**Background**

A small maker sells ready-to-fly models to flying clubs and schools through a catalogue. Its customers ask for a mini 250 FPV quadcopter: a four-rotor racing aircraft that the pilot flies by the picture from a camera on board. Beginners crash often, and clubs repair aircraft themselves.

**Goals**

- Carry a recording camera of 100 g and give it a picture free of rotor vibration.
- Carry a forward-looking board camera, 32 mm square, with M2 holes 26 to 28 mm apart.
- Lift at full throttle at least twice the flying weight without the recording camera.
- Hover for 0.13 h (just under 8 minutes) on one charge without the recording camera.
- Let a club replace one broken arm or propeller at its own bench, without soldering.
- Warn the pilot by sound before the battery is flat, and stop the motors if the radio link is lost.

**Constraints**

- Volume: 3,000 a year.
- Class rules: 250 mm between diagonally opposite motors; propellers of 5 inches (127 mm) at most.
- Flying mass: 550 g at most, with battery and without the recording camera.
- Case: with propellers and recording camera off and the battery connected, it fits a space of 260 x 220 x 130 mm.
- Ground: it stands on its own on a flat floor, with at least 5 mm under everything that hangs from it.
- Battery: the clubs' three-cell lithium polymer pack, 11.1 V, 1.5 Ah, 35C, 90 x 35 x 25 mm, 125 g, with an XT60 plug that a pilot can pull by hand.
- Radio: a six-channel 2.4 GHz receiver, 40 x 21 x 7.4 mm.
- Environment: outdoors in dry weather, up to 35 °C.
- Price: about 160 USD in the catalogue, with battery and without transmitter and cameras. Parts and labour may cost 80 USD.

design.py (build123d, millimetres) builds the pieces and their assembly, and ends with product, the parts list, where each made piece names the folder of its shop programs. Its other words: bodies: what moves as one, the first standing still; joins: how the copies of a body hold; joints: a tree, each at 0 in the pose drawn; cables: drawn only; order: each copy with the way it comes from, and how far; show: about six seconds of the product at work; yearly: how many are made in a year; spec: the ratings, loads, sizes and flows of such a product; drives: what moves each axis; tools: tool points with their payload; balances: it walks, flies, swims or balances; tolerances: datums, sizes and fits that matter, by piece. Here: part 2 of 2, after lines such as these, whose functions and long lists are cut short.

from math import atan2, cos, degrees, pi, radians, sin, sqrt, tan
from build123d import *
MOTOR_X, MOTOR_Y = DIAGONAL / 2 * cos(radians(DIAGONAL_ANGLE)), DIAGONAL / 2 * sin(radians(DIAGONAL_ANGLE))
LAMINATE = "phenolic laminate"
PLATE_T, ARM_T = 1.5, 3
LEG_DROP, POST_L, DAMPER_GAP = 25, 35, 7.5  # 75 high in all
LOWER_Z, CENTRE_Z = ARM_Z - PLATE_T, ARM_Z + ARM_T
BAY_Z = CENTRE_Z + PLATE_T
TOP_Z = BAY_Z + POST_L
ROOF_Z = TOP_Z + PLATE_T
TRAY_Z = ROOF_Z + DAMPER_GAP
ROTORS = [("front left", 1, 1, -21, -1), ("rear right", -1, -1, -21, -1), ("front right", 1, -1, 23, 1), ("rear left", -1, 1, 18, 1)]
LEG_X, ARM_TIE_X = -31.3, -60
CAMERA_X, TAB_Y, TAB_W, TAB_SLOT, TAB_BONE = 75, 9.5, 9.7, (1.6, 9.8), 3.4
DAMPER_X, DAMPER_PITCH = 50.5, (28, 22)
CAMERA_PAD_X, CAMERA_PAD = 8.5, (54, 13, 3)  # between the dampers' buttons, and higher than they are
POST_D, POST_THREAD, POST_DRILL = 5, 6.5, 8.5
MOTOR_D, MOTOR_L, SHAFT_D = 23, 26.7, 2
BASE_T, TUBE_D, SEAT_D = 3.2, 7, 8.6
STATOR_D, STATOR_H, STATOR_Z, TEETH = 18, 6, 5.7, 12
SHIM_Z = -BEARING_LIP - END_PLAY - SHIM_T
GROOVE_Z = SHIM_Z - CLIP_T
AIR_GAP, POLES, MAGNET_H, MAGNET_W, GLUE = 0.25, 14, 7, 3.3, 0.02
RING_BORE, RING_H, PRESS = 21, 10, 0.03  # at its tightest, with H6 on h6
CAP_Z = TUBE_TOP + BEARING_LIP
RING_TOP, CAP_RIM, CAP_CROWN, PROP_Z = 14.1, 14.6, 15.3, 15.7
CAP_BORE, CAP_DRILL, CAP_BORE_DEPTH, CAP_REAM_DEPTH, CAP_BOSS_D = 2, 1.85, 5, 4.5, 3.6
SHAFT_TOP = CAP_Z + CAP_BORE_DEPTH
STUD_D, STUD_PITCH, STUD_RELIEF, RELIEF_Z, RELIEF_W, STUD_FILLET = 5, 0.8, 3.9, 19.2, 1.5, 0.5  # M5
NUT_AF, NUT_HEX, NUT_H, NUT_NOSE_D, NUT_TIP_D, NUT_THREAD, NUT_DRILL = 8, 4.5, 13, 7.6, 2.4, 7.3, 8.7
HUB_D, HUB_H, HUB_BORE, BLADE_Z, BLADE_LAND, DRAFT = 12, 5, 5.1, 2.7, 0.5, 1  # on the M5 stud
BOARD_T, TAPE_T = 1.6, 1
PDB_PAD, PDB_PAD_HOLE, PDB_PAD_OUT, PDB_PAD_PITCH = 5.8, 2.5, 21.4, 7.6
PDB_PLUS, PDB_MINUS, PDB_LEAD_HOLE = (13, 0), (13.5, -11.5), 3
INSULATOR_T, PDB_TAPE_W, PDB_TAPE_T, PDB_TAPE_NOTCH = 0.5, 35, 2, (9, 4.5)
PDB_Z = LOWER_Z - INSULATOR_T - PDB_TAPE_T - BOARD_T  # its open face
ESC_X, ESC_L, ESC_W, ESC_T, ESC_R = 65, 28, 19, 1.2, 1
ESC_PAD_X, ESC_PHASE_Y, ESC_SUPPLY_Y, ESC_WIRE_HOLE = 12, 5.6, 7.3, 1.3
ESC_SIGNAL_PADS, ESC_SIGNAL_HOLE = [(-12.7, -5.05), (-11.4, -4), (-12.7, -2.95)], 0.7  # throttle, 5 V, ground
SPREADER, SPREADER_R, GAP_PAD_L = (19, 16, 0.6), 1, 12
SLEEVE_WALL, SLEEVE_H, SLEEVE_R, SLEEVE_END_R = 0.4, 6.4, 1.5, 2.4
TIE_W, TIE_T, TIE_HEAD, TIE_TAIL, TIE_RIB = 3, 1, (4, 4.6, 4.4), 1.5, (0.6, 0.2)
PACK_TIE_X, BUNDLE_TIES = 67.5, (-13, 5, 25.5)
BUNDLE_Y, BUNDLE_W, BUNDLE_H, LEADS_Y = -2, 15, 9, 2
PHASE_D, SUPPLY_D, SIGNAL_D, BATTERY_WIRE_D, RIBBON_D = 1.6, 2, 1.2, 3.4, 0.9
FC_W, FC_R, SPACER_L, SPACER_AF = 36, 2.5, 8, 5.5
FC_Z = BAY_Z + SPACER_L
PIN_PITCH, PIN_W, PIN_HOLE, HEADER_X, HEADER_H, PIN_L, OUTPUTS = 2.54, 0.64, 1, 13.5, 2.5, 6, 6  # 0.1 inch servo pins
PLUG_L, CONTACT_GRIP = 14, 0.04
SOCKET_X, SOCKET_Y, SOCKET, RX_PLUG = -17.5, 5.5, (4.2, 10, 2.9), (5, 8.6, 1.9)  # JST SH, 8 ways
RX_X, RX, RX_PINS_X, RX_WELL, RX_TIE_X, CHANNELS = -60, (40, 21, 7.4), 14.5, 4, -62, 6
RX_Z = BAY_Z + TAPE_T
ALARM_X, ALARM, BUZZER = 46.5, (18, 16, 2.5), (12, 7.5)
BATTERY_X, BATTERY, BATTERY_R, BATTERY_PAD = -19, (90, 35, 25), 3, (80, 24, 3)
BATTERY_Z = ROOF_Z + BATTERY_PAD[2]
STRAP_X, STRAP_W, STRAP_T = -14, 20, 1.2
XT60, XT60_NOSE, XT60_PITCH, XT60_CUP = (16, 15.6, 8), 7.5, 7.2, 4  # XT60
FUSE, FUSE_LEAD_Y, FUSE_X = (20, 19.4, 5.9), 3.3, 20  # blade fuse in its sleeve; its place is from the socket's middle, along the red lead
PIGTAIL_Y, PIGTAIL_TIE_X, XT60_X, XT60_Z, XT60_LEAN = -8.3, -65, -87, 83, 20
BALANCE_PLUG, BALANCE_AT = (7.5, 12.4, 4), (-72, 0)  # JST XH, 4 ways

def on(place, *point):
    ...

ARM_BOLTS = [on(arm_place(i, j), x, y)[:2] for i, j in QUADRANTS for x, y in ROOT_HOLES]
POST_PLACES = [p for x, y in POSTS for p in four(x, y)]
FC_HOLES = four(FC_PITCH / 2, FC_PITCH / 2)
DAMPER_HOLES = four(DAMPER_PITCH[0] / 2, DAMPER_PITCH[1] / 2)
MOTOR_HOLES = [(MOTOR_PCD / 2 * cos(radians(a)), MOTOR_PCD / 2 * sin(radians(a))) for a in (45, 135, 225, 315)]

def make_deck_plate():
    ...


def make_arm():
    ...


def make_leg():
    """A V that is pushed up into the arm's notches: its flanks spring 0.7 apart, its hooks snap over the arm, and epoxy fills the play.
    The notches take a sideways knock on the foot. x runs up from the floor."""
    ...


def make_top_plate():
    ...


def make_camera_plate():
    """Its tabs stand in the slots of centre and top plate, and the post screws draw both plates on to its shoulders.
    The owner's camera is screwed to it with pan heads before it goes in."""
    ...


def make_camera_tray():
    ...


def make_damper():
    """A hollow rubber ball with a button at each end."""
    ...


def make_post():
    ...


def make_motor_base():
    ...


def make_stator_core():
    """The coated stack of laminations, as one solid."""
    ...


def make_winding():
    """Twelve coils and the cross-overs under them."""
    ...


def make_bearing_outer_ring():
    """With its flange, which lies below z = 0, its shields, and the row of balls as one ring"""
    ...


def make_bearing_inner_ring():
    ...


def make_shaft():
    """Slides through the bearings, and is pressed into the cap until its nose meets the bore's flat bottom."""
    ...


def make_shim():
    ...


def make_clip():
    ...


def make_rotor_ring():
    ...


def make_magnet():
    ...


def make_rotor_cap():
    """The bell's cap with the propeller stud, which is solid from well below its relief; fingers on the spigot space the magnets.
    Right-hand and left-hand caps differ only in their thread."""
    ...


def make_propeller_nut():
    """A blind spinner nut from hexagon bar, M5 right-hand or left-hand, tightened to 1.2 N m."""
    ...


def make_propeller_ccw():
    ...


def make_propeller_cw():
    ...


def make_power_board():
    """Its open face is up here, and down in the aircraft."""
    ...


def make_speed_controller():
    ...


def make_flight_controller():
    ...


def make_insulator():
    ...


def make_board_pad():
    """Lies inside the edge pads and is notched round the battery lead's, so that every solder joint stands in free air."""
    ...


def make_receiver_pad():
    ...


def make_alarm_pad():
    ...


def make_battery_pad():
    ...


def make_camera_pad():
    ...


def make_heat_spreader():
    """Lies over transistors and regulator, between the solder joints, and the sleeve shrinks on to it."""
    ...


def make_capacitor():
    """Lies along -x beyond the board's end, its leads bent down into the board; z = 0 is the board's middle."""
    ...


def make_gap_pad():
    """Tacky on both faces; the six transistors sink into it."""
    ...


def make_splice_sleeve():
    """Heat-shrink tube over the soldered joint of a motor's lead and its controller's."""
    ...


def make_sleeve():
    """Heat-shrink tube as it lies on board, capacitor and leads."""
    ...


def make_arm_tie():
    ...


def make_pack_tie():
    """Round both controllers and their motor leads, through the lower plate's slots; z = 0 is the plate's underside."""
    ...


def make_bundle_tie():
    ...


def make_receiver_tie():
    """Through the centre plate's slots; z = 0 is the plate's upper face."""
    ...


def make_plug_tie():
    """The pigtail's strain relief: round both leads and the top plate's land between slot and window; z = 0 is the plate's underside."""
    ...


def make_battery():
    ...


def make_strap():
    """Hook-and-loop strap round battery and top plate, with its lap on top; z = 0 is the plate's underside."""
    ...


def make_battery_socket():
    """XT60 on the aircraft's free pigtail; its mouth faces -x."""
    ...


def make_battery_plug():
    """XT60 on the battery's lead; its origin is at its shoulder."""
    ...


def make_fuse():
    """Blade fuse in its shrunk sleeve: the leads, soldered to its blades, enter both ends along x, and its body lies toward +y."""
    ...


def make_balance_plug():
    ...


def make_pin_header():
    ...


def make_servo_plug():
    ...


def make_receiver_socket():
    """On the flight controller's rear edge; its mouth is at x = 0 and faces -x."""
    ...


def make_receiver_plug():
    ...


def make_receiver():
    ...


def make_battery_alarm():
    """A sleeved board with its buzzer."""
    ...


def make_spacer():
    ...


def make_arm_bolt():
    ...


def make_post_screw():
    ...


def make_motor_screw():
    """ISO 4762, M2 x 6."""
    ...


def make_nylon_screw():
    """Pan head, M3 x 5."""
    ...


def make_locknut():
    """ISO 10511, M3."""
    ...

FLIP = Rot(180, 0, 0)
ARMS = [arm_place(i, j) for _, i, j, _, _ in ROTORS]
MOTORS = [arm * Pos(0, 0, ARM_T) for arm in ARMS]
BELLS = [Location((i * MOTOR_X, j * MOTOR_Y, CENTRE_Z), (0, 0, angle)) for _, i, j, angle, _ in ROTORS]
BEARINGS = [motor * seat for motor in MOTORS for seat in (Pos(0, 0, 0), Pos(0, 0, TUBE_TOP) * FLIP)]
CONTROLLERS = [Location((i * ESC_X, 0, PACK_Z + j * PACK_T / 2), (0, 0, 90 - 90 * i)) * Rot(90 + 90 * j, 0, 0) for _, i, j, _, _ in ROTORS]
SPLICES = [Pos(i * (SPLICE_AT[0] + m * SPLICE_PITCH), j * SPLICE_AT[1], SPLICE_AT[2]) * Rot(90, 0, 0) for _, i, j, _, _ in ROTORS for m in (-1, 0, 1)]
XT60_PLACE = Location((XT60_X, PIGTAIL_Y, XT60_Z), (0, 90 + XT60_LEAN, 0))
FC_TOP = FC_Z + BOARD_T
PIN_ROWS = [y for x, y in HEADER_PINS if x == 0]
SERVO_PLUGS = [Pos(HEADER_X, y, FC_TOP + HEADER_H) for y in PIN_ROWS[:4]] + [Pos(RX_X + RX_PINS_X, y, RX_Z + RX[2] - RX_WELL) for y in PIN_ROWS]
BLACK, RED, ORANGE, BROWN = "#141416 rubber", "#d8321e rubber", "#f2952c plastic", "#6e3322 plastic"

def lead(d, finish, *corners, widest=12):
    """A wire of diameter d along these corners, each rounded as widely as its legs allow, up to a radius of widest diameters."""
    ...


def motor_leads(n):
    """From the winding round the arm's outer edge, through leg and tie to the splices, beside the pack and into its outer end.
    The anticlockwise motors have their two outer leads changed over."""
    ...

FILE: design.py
# for each controller, plus and then minus: the wire's lane in the bundle (y, depth under the power board) and the y of its pad at the far edge
SUPPLY_LANES = [((4.3, 2.1, 0.5), (-8.3, 2.1, -1.5)), ((-6.2, 4.2, 0.5), (4.3, 4.2, 1.5)), ((2.2, 2.1, -0.5), (-6.2, 2.1, -1.5)), ((-4.1, 2.1, -0.5), (-8.3, 4.2, -1.5))]


def supply_leads(n):
    i, under, leads = ROTORS[n][1], -(ESC_T + SUPPLY_D) / 2, []
    for side, finish, (y, depth, pad) in zip((1, -1), (RED, BLACK), SUPPLY_LANES[n]):
        in_sleeve = [on(CONTROLLERS[n], *p) for p in ((-ESC_PAD_X, side * ESC_SUPPLY_Y, under), (-16, side * ESC_SUPPLY_Y, under), (-27.5, side * 4.8, side))]
        lane = [(i * (29.5 if i > 0 else 22), y, PDB_Z - depth), (-i * 15 if i > 0 else 9, y, PDB_Z - depth)]
        leads.append(lead(SUPPLY_D, finish, *in_sleeve, *lane, (-i * PDB_PAD_OUT, pad * PDB_PAD_PITCH, PDB_Z - SUPPLY_D / 2)))
    return leads


# for each controller: its three-core lead through the bundle (x, y, depth under the power board), and where it rises through the window
SIGNAL_WAYS = [([(29, -7.4, 6.9), (-18, -7.4, 6.9), (-18, -0.1, 8.1), (16, -0.1, 8.1), (32.8, -1.9, 8.1)], (32.8, -1.9)),
               ([(-31, -8, 9.3), (-13, -1.5, 9.3), (-3, 3.4, 9.3), (22, 3.4, 8.7), (34.4, 1.9, 8.7)], (34.4, 1.9)),
               ([(29, 3.4, 6.9), (-9, 3.4, 6.9), (-9, -3.9, 8.1), (22, -3.9, 8.1), (32.8, 1.9, 8.1)], (32.8, 1.9)),
               ([(-30, 2.5, 7), (-18, -7.4, 8.1), (12, -7.4, 8.1), (34.4, -8, 8.1), (34.4, -1.9, 4)], (34.4, -1.9))]


def signal_leads(n):
    (way, (x, y)), leads = SIGNAL_WAYS[n], []
    over, plug = (ESC_T + SIGNAL_D) / 2, FC_TOP + HEADER_H + PLUG_L
    for m, finish, (start, pad) in zip((-1, 0, 1), (ORANGE, RED, BROWN), ESC_SIGNAL_PADS):
        in_sleeve = [on(CONTROLLERS[n], *p) for p in ((start, pad, over), (-15, pad - 0.7, over + 0.3), (-24, pad - 0.7, over + 0.3), (-27.5, pad - 0.7, over + 0.3))]
        pin, top = (HEADER_X + m * PIN_PITCH, PIN_ROWS[n]), plug + 5.4 - m * SIGNAL_D
        leads.append(lead(SIGNAL_D, finish, *in_sleeve, *[(u, v + m * SIGNAL_D, PDB_Z - depth) for u, v, depth in way], (x, y + m * SIGNAL_D, BAY_Z + 6),
                          (x - 4, pin[1], top), (*pin, top), (*pin, plug)))
    return leads


def battery_leads():
    """Power board to socket through the middle of the rear window, under the top plate and free round its tail, the red one by way of the fuse; plug to battery; the balance lead."""
    leads, lane, riser, under_top, top = [], PDB_Z - 4.8, -32.5, TOP_Z - BATTERY_WIRE_D / 2, BATTERY_Z + BATTERY[2]
    for finish, pad, y, side in ((RED, PDB_PLUS, 0.5, 1), (BLACK, PDB_MINUS, -2.9, -1)):
        pin, pair = side * XT60_PITCH / 2, side * BATTERY_WIRE_D / 2
        in_frame = [(*pad, PDB_Z - BATTERY_WIRE_D / 2), (2, y, lane), (-14, y, lane), (riser, pair, lane), (riser, pair, 38), (riser - 2, PIGTAIL_Y + pair, under_top), (-70, PIGTAIL_Y + pair, under_top)]
        if finish == RED:
            near_end, far_end = FUSE_X - FUSE[0] / 2, FUSE_X + FUSE[0] / 2
            loop = [(-76, PIGTAIL_Y + pair, under_top), (-85.5, PIGTAIL_Y + pair, 41)]
            leads.append(lead(BATTERY_WIRE_D, finish, *in_frame, *loop, *[on(XT60_PLACE, far_end + x, pin, 0) for x in (8, 0, -XT60_CUP)], widest=3.1))
            leads.append(lead(BATTERY_WIRE_D, finish, *[on(XT60_PLACE, x, pin, 0) for x in (near_end + XT60_CUP, XT60[0] / 2 - XT60_CUP)]))
        else:
            leads.append(lead(BATTERY_WIRE_D, finish, *in_frame, (-81.5, PIGTAIL_Y + pair, 54), *[on(XT60_PLACE, XT60[0] / 2 + x, pin, 0) for x in (13.3, 0, -XT60_CUP)], widest=3.1))
        from_plug = [on(XT60_PLACE, -XT60[0] - x, pin, 0) for x in (-XT60_CUP, 0, 13)]
        leads.append(lead(BATTERY_WIRE_D, finish, *from_plug, *[(-58, PIGTAIL_Y + pin, z) for z in (from_plug[-1][2], top)], widest=3.1))
    for k, finish in enumerate((BLACK, BLACK, BLACK, RED)):
        y, z = (k - 1.5) * 2.5, ROOF_Z + BALANCE_PLUG[2] / 2
        leads.append(lead(SIGNAL_D, finish, (BATTERY_X - BATTERY[0] / 2, y, z + 10), (-81, y, z + 10), (-81, y, z), (BALANCE_AT[0] - BALANCE_PLUG[0] / 2, y, z)))
    return leads


def alarm_leads():
    """Past the signal leads and down through the front window, to the hidden face of two of the power board's front pads."""
    leads, z, on_board = [], RX_Z + ALARM[2] / 2, PDB_Z + BOARD_T + RIBBON_D / 2
    for finish, y, (u, v), pad in ((RED, -5.2, (28.4, -2.4), -0.5), (BLACK, -6.2, (27.6, -3.4), -1.5)):
        leads.append(lead(RIBBON_D, finish, (ALARM_X - ALARM[0] / 2, y, z), (32, y, z + 1), (u, v, z + 1), (u, v, on_board), (PDB_PAD_OUT, pad * PDB_PAD_PITCH, on_board)))
    return leads


def receiver_leads():
    """Ground, 5 V and six channels, and the two aerials."""
    leads, start, plug = [], (SOCKET_X - 2, FC_TOP + SOCKET[2] / 2), RX_Z + RX[2] - RX_WELL + PLUG_L
    pins = [(-1, 0, BLACK), (0, 0, RED), *[(1, k, colour + " plastic") for k, colour in enumerate(("white", "blue", "yellow", "green", "white", "blue"))]]
    for k, (row, channel, finish) in enumerate(pins):
        y, pin, top = SOCKET_Y + k - 3.5, (RX_X + RX_PINS_X + row * PIN_PITCH, PIN_ROWS[channel]), plug + 4.6 - row
        leads.append(lead(RIBBON_D, finish, (start[0], y, start[1]), (-26, y + 1, start[1]), (-29, y + 2.2, top), (-37, y + 2.2, top), (*pin, top), (*pin, plug)))
    z = RX_Z + RX[2] / 2
    leads.append(lead(SIGNAL_D, BLACK, (RX_X + RX[0] / 2, -8, z), (-35, -8, z), (-35, -16.5, 43), (-26.8, -29.8, 45)))
    leads.append(lead(SIGNAL_D, BLACK, (RX_X - RX[0] / 2, 9, z), (-85, 9, z), (-85, 10, TOP_Z - 3)))
    return leads


# ================================================================ lists for the product
def copies(name, first, count=1):
    return [f"{name}-{k}" for k in range(first, first + count)]


def handed(name, n):
    """The copy of a handed piece on rotor n; clockwise rotors have left-hand threads, which drag tightens."""
    hands = ("CW", "CCW") if name == "Propeller" else ("LH", "RH")
    return f"{name} {hands[n // 2]}-{n % 2 + 1}"


def magnets(n, poles="NS"):
    return [magnet for pole in poles for magnet in copies(f"Magnet {pole}", POLES // 2 * n + 1, POLES // 2)]


def rotor_copies(n):
    return [*[f"{name}-{n + 1}" for name in ("Shaft", "Shim", "Shaft clip", "Rotor ring")], *copies("Bearing inner ring", 2 * n + 1, 2), *magnets(n),
            *[handed(name, n) for name in ("Rotor cap", "Propeller", "Spinner nut")]]


def drive_joins(n):
    """Stator, magnets and leg are bonded with epoxy, and the ring is pressed on with retaining compound."""
    k, cap = n + 1, handed("Rotor cap", n)
    return [[f"Leg-{k}", f"Arm-{k}", "glue"], [f"Leg-{k}", f"Arm-{k}", "snap"], [f"Arm tie-{k}", f"Arm-{k}", "tie"], [f"Motor stator-{k}", f"Motor base-{k}", "glue"],
            *[[ring, f"Motor base-{k}", "press"] for ring in copies("Bearing outer ring", 2 * n + 1, 2)],
            [f"Shaft-{k}", cap, "press"], [f"Rotor ring-{k}", cap, "glue"], [f"Rotor ring-{k}", cap, "press"], [f"Shaft clip-{k}", f"Shaft-{k}", "snap"],
            *[[magnet, f"Rotor ring-{k}", "glue"] for magnet in magnets(n)],
            [f"Capacitor-{k}", f"Speed controller-{k}", "solder"], [f"Gap pad-{k}", f"Speed controller-{k}", "glue"], [f"Heat spreader-{k}", f"Gap pad-{k}", "glue"]]


def put(what, way=None, travel=30, **more):
    return {"put": [what] if isinstance(what, str) else what, **({"from": way, "travel": travel} if way else {}), **more}


UP, DOWN, XT60_WAY = [0, 0, 1], [0, 0, -1], [sin(radians(XT60_LEAN)), 0, cos(radians(XT60_LEAN))]


def motor_steps(n):
    k, turn = n + 1, radians(ROTORS[n][3])
    bell = [put(handed("Rotor cap", n)), put(f"Shaft-{k}", DOWN, 12), put(f"Rotor ring-{k}", DOWN), *[put(magnets(n, pole), DOWN) for pole in "NS"]]
    return [{"group": f"bell {k}", "steps": bell},
            {"group": f"motor {k}", "steps": [put(f"Motor base-{k}"), put([f"Bearing outer ring-{2 * n + 1}", f"Bearing inner ring-{2 * n + 1}"], DOWN, 8),
                                              put([f"Bearing outer ring-{2 * n + 2}", f"Bearing inner ring-{2 * n + 2}"], UP, 8), put([f"Motor stator-{k}", f"Winding-{k}"], UP, 15),
                                              put(f"@bell {k}", UP), put(f"Shim-{k}", DOWN, 8), put(f"Shaft clip-{k}", [-cos(turn), -sin(turn), 0], 16)]},
            put(f"@motor {k}", UP), put(copies("Motor screw with thread lock", 4 * n + 1, 4), DOWN, 12)]


def controller_steps(n):
    k, (logic, power) = n + 1, (DOWN, UP) if ROTORS[n][2] > 0 else (UP, DOWN)
    return [{"group": f"controller {k}", "steps": [put(f"Speed controller-{k}"), put(f"Capacitor-{k}", logic, 10), put(f"Gap pad-{k}", power, 10), put(f"Heat spreader-{k}", power, 10),
                                                   put(f"Shrink sleeve-{k}", in_place="threaded")]}, put(f"@controller {k}", DOWN)]


def thread(male, d, pitch, start, end, **more):
    return {"male": male, "d": d, "pitch": pitch, "from": start, "to": end, **more}


def carbon(folder):
    return {"folder": folder, "material": LAMINATE, "finish": "#1f1d1e plastic"}


def alloy(folder, finish, threads):
    return {"folder": folder, "material": "aluminium 6061-T6", "finish": finish, "threads": threads}


def bought(name, material, finish, grams, **more):
    return {"bought": name, "material": material, "finish": finish, "grams": grams, **more}


def tie(length):
    return bought(f"cable tie 3 x {length}", "PA6", "#161618 plastic", 0.3, flexible=True)


BLACK_ALLOY, RED_ALLOY = "#1b1b1d anodised", "#b01c22 anodised"
STUD = [thread(True, STUD_D, STUD_PITCH, [0, 0, RELIEF_Z + RELIEF_W], [0, 0, MOTOR_L])]
NUT = [thread(False, STUD_D, STUD_PITCH, [0, 0, 0], [0, 0, NUT_THREAD])]
STATOR = "wound stator 1806 for a brushless motor, 12 slots, 2280 rpm/V, 11.1 V 12 A"
MAGNET = f"arc magnet N45SH, {MAGNET_W} x {MAGNET_H} x 1.2, for a bore of {RING_BORE}"
BEARING = "flanged ball bearing MF52ZZ 2x5x2.5"
CAP_FITS = {"datums": [[(CAP_BORE + CAP_BOSS_D) / 4, 0, CAP_Z], [CAP_BORE / 2, 0, CAP_Z + 2]],
            "features": [{"at": [(RING_BORE + PRESS) / 2, 0, (CAP_Z + RING_TOP) / 2], "size": "h6"}, {"at": [0.4, 0, SHAFT_TOP], "place": 0.03}]}
NAMES = [rotor[0] for rotor in ROTORS]

if __name__ == "__main__":
    deck, arm, leg, post, damper = make_deck_plate(), make_arm(), make_leg(), make_post(), make_damper()
    base, core, winding, shaft, shim, clip = make_motor_base(), make_stator_core(), make_winding(), make_shaft(), make_shim(), make_clip()
    outer_ring, inner_ring, ring, magnet, cap = make_bearing_outer_ring(), make_bearing_inner_ring(), make_rotor_ring(), make_magnet(), make_rotor_cap()
    clockwise, anticlockwise, nut = make_propeller_cw(), make_propeller_ccw(), make_propeller_nut()
    controller, capacitor, sleeve, servo_plug = make_speed_controller(), make_capacitor(), make_sleeve(), make_servo_plug()
    gap_pad, spreader, splice = make_gap_pad(), make_heat_spreader(), make_splice_sleeve()
    arm_tie, pack_tie, bundle_tie, spacer = make_arm_tie(), make_pack_tie(), make_bundle_tie(), make_spacer()
    arm_bolt, locknut, post_screw, motor_screw, nylon_screw = make_arm_bolt(), make_locknut(), make_post_screw(), make_motor_screw(), make_nylon_screw()
    assembly = Compound(children=[
        *[Pos(0, 0, z) * deck for z in (LOWER_Z, CENTRE_Z)],  # Deck plate
        *[place * arm for place in ARMS],  # Arm
        *[place * Pos(LEG_X + PLATE_T / 2, 0, -LEG_DROP) * Rot(0, -90, 0) * leg for place in ARMS],  # Leg
        *[Pos(x, y, LOWER_Z) * FLIP * arm_bolt for x, y in ARM_BOLTS],  # Arm bolt
        *[Pos(x, y, BAY_Z) * locknut for x, y in ARM_BOLTS],  # Locknut
        *[Pos(x, y, BAY_Z) * post for x, y in POST_PLACES],  # Post
        *[Pos(x, y, CENTRE_Z) * FLIP * post_screw for x, y in POST_PLACES],  # Post screw
        *[Pos(x, y, ROOF_Z) * post_screw for x, y in POST_PLACES],  # Post screw
        Pos(0, 0, TOP_Z) * make_top_plate(),  # Top plate-1
        Plane.YZ.location * Pos(0, BAY_Z + POST_L / 2, CAMERA_X - PLATE_T / 2) * make_camera_plate(),  # Camera plate-1
        Pos(DAMPER_X, 0, TRAY_Z) * make_camera_tray(),  # Camera tray-1
        Pos(DAMPER_X + CAMERA_PAD_X, 0, TRAY_Z + PLATE_T) * make_camera_pad(),  # Camera pad-1
        *[Pos(DAMPER_X + x, y, ROOF_Z + DAMPER_GAP / 2) * damper for x, y in DAMPER_HOLES],  # Damper
        *[place * base for place in MOTORS],  # Motor base
        *[place * Pos(x, y, 0) * FLIP * motor_screw for place in ARMS for x, y in MOTOR_HOLES],  # Motor screw with thread lock
        *[place * Pos(0, 0, STATOR_Z) * core for place in MOTORS],  # Motor stator
        *[place * Pos(0, 0, STATOR_Z) * winding for place in MOTORS],  # Winding
        *[place * outer_ring for place in BEARINGS],  # Bearing outer ring
        *[place * inner_ring for place in BEARINGS],  # Bearing inner ring
        *[place * shaft for place in BELLS],  # Shaft
        *[place * Pos(0, 0, SHIM_Z) * shim for place in BELLS],  # Shim
        *[place * Pos(0, 0, GROOVE_Z) * clip for place in BELLS],  # Shaft clip
        *[place * Pos(0, 0, RING_TOP - RING_H) * ring for place in BELLS],  # Rotor ring
        *[place * Pos(0, 0, CAP_Z - MAGNET_H) * Rot(0, 0, 360 * k / POLES) * magnet for place in BELLS for k in range(0, POLES, 2)],  # Magnet N
        *[place * Pos(0, 0, CAP_Z - MAGNET_H) * Rot(0, 0, 360 * k / POLES) * magnet for place in BELLS for k in range(1, POLES, 2)],  # Magnet S
        *[place * cap for place in BELLS[:2]],  # Rotor cap LH
        *[place * cap for place in BELLS[2:]],  # Rotor cap RH
        *[place * Pos(0, 0, PROP_Z) * clockwise for place in BELLS[:2]],  # Propeller CW
        *[place * Pos(0, 0, PROP_Z) * anticlockwise for place in BELLS[2:]],  # Propeller CCW
        *[place * Pos(0, 0, PROP_Z + HUB_H) * nut for place in BELLS[:2]],  # Spinner nut LH
        *[place * Pos(0, 0, PROP_Z + HUB_H) * nut for place in BELLS[2:]],  # Spinner nut RH
        Pos(0, 0, LOWER_Z - INSULATOR_T) * make_insulator(),  # Insulator-1
        Pos(0, 0, PDB_Z + BOARD_T) * make_board_pad(),  # Board pad-1
        Pos(0, 0, PDB_Z + BOARD_T) * FLIP * make_power_board(),  # Power board-1
        *[place * Pos(0, 0, -ESC_T / 2) * controller for place in CONTROLLERS],  # Speed controller
        *[place * capacitor for place in CONTROLLERS],  # Capacitor
        *[place * Pos(SPREADER[0] / 2, 0, -ESC_T / 2) * gap_pad for place in CONTROLLERS],  # Gap pad
        *[place * Pos(0, 0, -SLEEVE_H / 2) * spreader for place in CONTROLLERS],  # Heat spreader
        *[place * sleeve for place in CONTROLLERS],  # Shrink sleeve
        *[place * splice for place in SPLICES],  # Splice sleeve
        *[place * Pos(ARM_TIE_X, 0, 0) * Rot(0, 0, 90 + 90 * i * j) * arm_tie for place, (_, i, j, _, _) in zip(ARMS, ROTORS)],  # Arm tie
        *[Rot(0, 0, turn) * Pos(PACK_TIE_X, 0, LOWER_Z) * pack_tie for turn in (0, 180)],  # Pack tie
        *[Pos(x, BUNDLE_Y, PDB_Z - TIE_T) * bundle_tie for x in BUNDLE_TIES],  # Bundle tie
        *[Pos(x, y, BAY_Z) * spacer for x, y in FC_HOLES],  # Spacer
        *[Pos(x, y, CENTRE_Z) * FLIP * nylon_screw for x, y in FC_HOLES],  # Nylon screw
        *[Pos(x, y, FC_TOP) * nylon_screw for x, y in FC_HOLES],  # Nylon screw
        Pos(0, 0, FC_Z) * make_flight_controller(),  # Flight controller-1
        Pos(HEADER_X, 0, FC_TOP) * make_pin_header(),  # Pin header-1
        *[place * servo_plug for place in SERVO_PLUGS],  # Servo plug
        Pos(SOCKET_X, SOCKET_Y, FC_TOP) * make_receiver_socket(),  # Receiver socket-1
        Pos(SOCKET_X, SOCKET_Y, FC_TOP + SOCKET[2] / 2) * make_receiver_plug(),  # Receiver plug-1
        Pos(RX_X, 0, BAY_Z) * make_receiver_pad(),  # Receiver pad-1
        Pos(RX_X, 0, RX_Z) * make_receiver(),  # Receiver-1
        Pos(RX_TIE_X, 0, BAY_Z) * make_receiver_tie(),  # Receiver tie-1
        Pos(ALARM_X, 0, BAY_Z) * make_alarm_pad(),  # Alarm pad-1
        Pos(ALARM_X, 0, RX_Z) * make_battery_alarm(),  # Battery alarm-1
        XT60_PLACE * make_battery_socket(),  # Battery socket-1
        XT60_PLACE * Pos(FUSE_X, XT60_PITCH / 2, 0) * make_fuse(),  # Fuse-1
        XT60_PLACE * Pos(-XT60[0] / 2, 0, 0) * make_battery_plug(),  # Battery plug-1
        Pos(PIGTAIL_TIE_X, 0, TOP_Z) * make_plug_tie(),  # Socket tie-1
        Pos(BATTERY_X, 0, ROOF_Z) * make_battery_pad(),  # Battery pad-1
        Pos(BATTERY_X, 0, BATTERY_Z) * make_battery(),  # Battery-1
        Pos(*BALANCE_AT, ROOF_Z) * make_balance_plug(),  # Balance plug-1
        Pos(STRAP_X, 0, TOP_Z) * make_strap(),  # Battery strap-1
    ])

product = {
    "name": "Mini 250 FPV quadcopter",
    "yearly": 3000,
    "pieces": {
        "Deck plate": carbon("deck_plate"), "Arm": carbon("arm"), "Leg": carbon("leg"), "Top plate": carbon("top_plate"),
        "Camera plate": carbon("camera_plate"), "Camera tray": carbon("camera_tray"),
        "Damper": {"folder": "damper", "material": "silicone", "finish": "black rubber"},
        "Post": alloy("post", RED_ALLOY, [thread(False, 3, 0.5, [0, 0, z], [0, 0, end]) for z, end in ((0, POST_THREAD), (POST_L, POST_L - POST_THREAD))]),
        "Motor base": alloy("motor_base", BLACK_ALLOY, [thread(False, 2, 0.4, [x, y, 0], [x, y, BASE_T]) for x, y in MOTOR_HOLES]),
        # the threads of the LH pieces are cut left-handed; their listing gives no hand
        "Rotor cap LH": alloy("rotor_cap_lh", BLACK_ALLOY, STUD), "Rotor cap RH": alloy("rotor_cap_rh", BLACK_ALLOY, STUD),
        "Spinner nut LH": alloy("spinner_nut_lh", BLACK_ALLOY, NUT), "Spinner nut RH": alloy("spinner_nut_rh", "aluminium", NUT),
        "Rotor ring": {"folder": "rotor_ring", "material": "mild steel S235", "finish": "#161618 paint"},
        "Shaft": {"folder": "shaft", "material": "stainless steel 420", "finish": "steel"},
        "Propeller CW": {"folder": "propeller_cw", "material": "PA6-GF30", "finish": "#24242b plastic"},
        "Propeller CCW": {"folder": "propeller_ccw", "material": "PA6-GF30", "finish": "#24242b plastic"},
        "Power board": {"folder": "power_board", "material": "FR4", "finish": "#0a4a8c plastic"},
        "Speed controller": {"folder": "speed_controller", "material": "FR4", "finish": "green plastic"},
        "Flight controller": {"folder": "flight_controller", "material": "FR4", "finish": "black plastic"},
        "Heat spreader": {"folder": "heat_spreader", "material": "aluminium 5052-H32", "finish": "aluminium"},
        "Insulator": {"folder": "insulator", "material": "PC V0", "finish": "black plastic"},
        "Board pad": {"folder": "board_pad", "material": "foam", "finish": "black rubber"},
        "Receiver pad": {"folder": "receiver_pad", "material": "foam", "finish": "black rubber"},
        "Alarm pad": {"folder": "alarm_pad", "material": "foam", "finish": "black rubber"},
        "Battery pad": {"folder": "battery_pad", "material": "foam", "finish": "black rubber"},
        "Camera pad": {"folder": "camera_pad", "material": "foam", "finish": "black rubber"},
        "Motor stator": bought(STATOR, "electrical steel M270-35A", "#3f6b4a paint", 5.5),
        "Winding": bought(STATOR, "copper", "copper", 2.6),
        "Magnet N": bought(f"{MAGNET}, north inward", "NdFeB", "nickel", 0.21), "Magnet S": bought(f"{MAGNET}, south inward", "NdFeB", "nickel", 0.21),
        "Bearing outer ring": bought(BEARING, "bearing steel 100Cr6", "steel", 0.17), "Bearing inner ring": bought(BEARING, "bearing steel 100Cr6", "steel", 0.07),
        "Shim": bought("brass shim washer 2 x 3 x 0.3", "brass C260", "brass", 0.01),
        "Shaft clip": {"bought": "DIN6799 1.5", "finish": "blackened steel"},
        "Arm bolt": {"bought": "ISO7380 M3x12", "finish": "blackened steel"}, "Locknut": {"bought": "ISO10511 M3", "finish": "blackened steel"},
        "Post screw": {"bought": "ISO7380 M3x6", "finish": "blackened steel"},  # set with medium thread lock
        "Motor screw with thread lock": {"bought": "ISO4762 M2x6", "finish": "blackened steel"},  # 0.2 N m
        "Spacer": bought("nylon hexagon spacer M3 x 8, tapped through", "PA6", "white plastic", 0.18, threads=[thread(False, 3, 0.5, [0, 0, 0], [0, 0, SPACER_L])]),
        "Nylon screw": bought("nylon pan head screw M3 x 5, cross recess", "PA6", "white plastic", 0.1, threads=[thread(True, 3, 0.5, [0, 0, 0], [0, 0, -5])]),
        "Capacitor": bought("low-ESR electrolytic capacitor 100 uF 25 V, 6.3 x 11", "aluminium", "#1f5a48 plastic", 0.5),
        "Shrink sleeve": bought("heat-shrink sleeve 20 x 45, polyolefin", "HDPE", "#202023 plastic", 0.9, flexible=True),  # cross-linked
        "Gap pad": bought("thermal gap pad 12 x 16 x 2, 3 W/m K", "silicone", "#8f9aa6 rubber", 0.9),
        "Splice sleeve": bought("heat-shrink sleeve 2.4 x 7, polyolefin", "HDPE", "#202023 plastic", 0.02, flexible=True),
        "Arm tie": tie(100), "Pack tie": tie(100), "Bundle tie": tie(100), "Receiver tie": tie(100), "Socket tie": tie(100),
        "Pin header": bought("pin header 3 x 6, 2.54 pitch", "PBT-GF30", "black plastic", 1),
        "Servo plug": bought("servo plug, 3 ways, 2.54 pitch", "PBT-GF30", "black plastic", 0.35),
        "Receiver socket": bought("JST SH socket SM08B-SRSS-TB, 8 ways", "PA6", "#e8e2d0 plastic", 0.2),
        "Receiver plug": bought("JST SH plug SHR-08V-S, 8 ways", "PBT-GF30", "white plastic", 0.1),
        "Receiver": bought("radio receiver 2.4 GHz, 6 channels, 5 V 0.2 W", "ABS", "black plastic", 7),
        "Battery alarm": bought("low-voltage alarm with buzzer for a 3S pack, 10.5 V, 85 dB, 0.3 W", "ABS", "black plastic", 3),
        "Battery": bought("LiPo battery 3S 11.1 V 1.5 Ah 35C", "lithium polymer", "#3a3f4a plastic", 125),
        "Battery socket": bought("XT60 connector, male, 60 A", "PA6", "yellow plastic", 3.4),
        "Battery plug": bought("XT60 connector, female, 60 A", "PA6", "yellow plastic", 3.6),
        "Fuse": bought("blade fuse 40 A 32 V, 19 x 19 x 5, with heat-shrink sleeve", "PA6", "#202023 plastic", 2),
        "Balance plug": bought("JST XH balance plug, 4 ways", "PA6", "white plastic", 0.4),
        "Battery strap": bought("hook-and-loop strap 20 x 200", "fabric", "black fabric", 3, flexible=True),
    },
    "tolerances": {"Rotor cap LH": CAP_FITS, "Rotor cap RH": CAP_FITS, "Rotor ring": {"features": [{"at": [RING_BORE / 2, 0, RING_H / 2], "size": "H6"}]}},
    "bodies": {"frame": ["Deck plate-1"], **{f"{name} rotor": rotor_copies(n) for n, name in enumerate(NAMES)}},
    # "glue" is the pads' and the insulator's own adhesive, "press" at a plug the grip of its contacts, "tie" at the strap its hook and loop
    "joins": [
        *[join for n in range(4) for join in drive_joins(n)],
        *[[damper, plate, "snap"] for damper in copies("Damper", 1, 4) for plate in ("Top plate-1", "Camera tray-1")],
        ["Insulator-1", "Deck plate-1", "glue"], ["Board pad-1", "Insulator-1", "glue"], ["Power board-1", "Board pad-1", "glue"],
        ["Alarm pad-1", "Deck plate-2", "glue"], ["Battery alarm-1", "Alarm pad-1", "glue"], ["Pack tie-1", "Deck plate-1", "tie"], ["Pack tie-2", "Deck plate-1", "tie"],
        ["Pack tie-1", "Shrink sleeve-3", "tie"], ["Pack tie-2", "Shrink sleeve-2", "tie"],
        ["Pin header-1", "Flight controller-1", "solder"], ["Receiver socket-1", "Flight controller-1", "solder"], ["Receiver plug-1", "Receiver socket-1", "press"],
        *[[plug, "Pin header-1", "press"] for plug in copies("Servo plug", 1, 4)], *[[plug, "Receiver-1", "press"] for plug in copies("Servo plug", 5, CHANNELS)],
        ["Receiver pad-1", "Deck plate-2", "glue"], ["Receiver-1", "Receiver pad-1", "glue"], ["Receiver tie-1", "Receiver-1", "tie"], ["Receiver tie-1", "Deck plate-2", "tie"],
        ["Socket tie-1", "Top plate-1", "tie"], ["Battery plug-1", "Battery socket-1", "press"],
        ["Camera pad-1", "Camera tray-1", "glue"], ["Battery pad-1", "Top plate-1", "glue"], ["Battery strap-1", "Battery-1", "tie"], ["Battery strap-1", "Top plate-1", "tie"],
        ["Balance plug-1", "Top plate-1", "rests"],  # in flight it hangs on its four leads, too short to reach a propeller
    ],
    "joints": [{"name": f"{name} propeller", "type": "hinge", "on": "frame", "moves": f"{name} rotor", "at": [i * MOTOR_X, j * MOTOR_Y, CENTRE_Z + STATOR_Z], "axis": [0, 0, sense]}
               for name, i, j, _, sense in ROTORS],
    "drives": [{"joint": f"{name} propeller", "by": [f"Motor stator-{n + 1}", f"Rotor ring-{n + 1}"], "rated": 0.035, "peak": 0.05, "speed": 151800, "brake": False} for n, name in enumerate(NAMES)],
    "tools": [{"on": "Camera tray-1", "at": [DAMPER_X, 0, TRAY_Z + PLATE_T], "payload_kg": 0.1}],
    "balances": True,
    # Rails. VBAT: battery, 11.1 V, up to 52 A, by XT60, 40 A fuse and 14 AWG to the power board, then by 20 AWG to each speed controller, up to 12 A,
    #        and by two thin leads to the battery alarm, 30 mA.
    #        5 V: the linear regulators of the four speed controllers, each through a diode and a ballast resistor, by the red cores
    #        to flight controller and receiver, 0.15 A at 4.6 V.
    #        3.3 V: the flight controller's regulator, 0.08 A, for processor, gyro and flash.
    # Motors 1 to 4 (front left, rear right, front right, rear left): speed controller of that number, three leads each; it reads the
    #        rotor's place from the idle phase, so there is no encoder, and no brake. Throttle: outputs 1 to 4, orange cores.
    # Sensors: gyro and accelerometer on the flight controller. Receiver: eight cores to the flight controller, two aerials.
    # Stop: disarming or loss of signal cuts the throttle; the battery plug isolates everything. The fuse in the red lead cuts a short. There is no switch or stop button.
    # Battery care: the pack has no protection of its own. The alarm sounds from 10.5 V down and the pilot lands; no controller throttles back by itself.
    # The motors are cooled by the propellers' wash, the controllers through gap pad and heat spreader: 0.8 W and 18 K in a hover, 1.9 W and 42 K at 8 A;
    #        12 A is a burst. Plug contacts and solder fillets are left out
    "cables": [*[wire for n in range(4) for leads in (motor_leads, supply_leads, signal_leads) for wire in leads(n)], *battery_leads(), *alarm_leads(), *receiver_leads()],

    # Each controller gets its leads before its sleeve, and the power board all of its own before it is stuck down. Motors are joined at the splices,
    # where they also come off for a repair, and the battery lead gets its fuse and socket once it is threaded.
    "order": [
        put("Deck plate-2"), put(copies("Post", 1, 8) + copies("Spacer", 1, 4), UP, 10), put(copies("Post screw", 1, 8) + copies("Nylon screw", 1, 4), DOWN, 12),
        put(copies("Arm", 1, 4), DOWN, 10), put("Deck plate-1", DOWN, 10), put(copies("Arm bolt", 1, 16), DOWN, 15), put(copies("Locknut", 1, 16), UP, 45),
        put(copies("Leg", 1, 4), DOWN, 10), *[step for n in range(4) for step in motor_steps(n)], *[step for n in (0, 3, 2, 1) for step in controller_steps(n)],
        put("Alarm pad-1", UP, 40), put("Battery alarm-1", UP, 40), put("Insulator-1", DOWN), put("Board pad-1", DOWN), put("Power board-1", DOWN),
        *[put(sleeve, in_place="threaded") for sleeve in copies("Splice sleeve", 1, len(SPLICES))], put(copies("Pack tie", 1, 2) + copies("Arm tie", 1, 4), in_place="tied"),
        {"group": "flight controller", "steps": [put("Flight controller-1"), put(["Pin header-1", "Receiver socket-1"], UP, 10)]}, put("@flight controller", UP, 40),
        put(copies("Nylon screw", 5, 4), UP), put("Receiver pad-1", UP, 40), put("Receiver-1", UP, 40), put("Receiver tie-1", in_place="tied"),
        put("Receiver plug-1", [-1, 0, 0], 8), *[put(plug, UP) for plug in copies("Servo plug", 1, 4 + CHANNELS)], put(copies("Bundle tie", 1, 3), in_place="tied"),
        put("Camera plate-1", UP, 40),
        {"group": "top deck", "steps": [put("Top plate-1"), put(copies("Damper", 1, 4), UP, 10), put("Battery pad-1", UP, 10)]},
        put("@top deck", UP), put(copies("Post screw", 9, 8), UP, 20), put("Camera tray-1", UP, 10), put("Camera pad-1", UP, 10), put("Socket tie-1", in_place="tied"),
        put("Fuse-1", [-1, 0, 0], 10), put("Battery socket-1", XT60_WAY, 10),
        put([handed("Propeller", n) for n in range(4)], UP, 20), put([handed("Spinner nut", n) for n in range(4)], UP, 20),
        put("Battery-1", UP), put("Battery strap-1", in_place="wound"), put("Balance plug-1", UP), put("Battery plug-1", XT60_WAY, 10),
    ],
    "show": [{"move": {f"{name} propeller": 360 * turns for name, turns in zip(NAMES, stage)}, "seconds": 1.5, "steady": True}
             for stage in ((1, 1, 1, 1), (4, 4, 4, 4), (9, 9, 7, 7), (12, 14, 10, 12))],
    "spec": {"grams": 478, "volts": 11.1, "watts": 100, "run_hours": 0.13, "rpm": 25300, "use": "outdoor"},
}
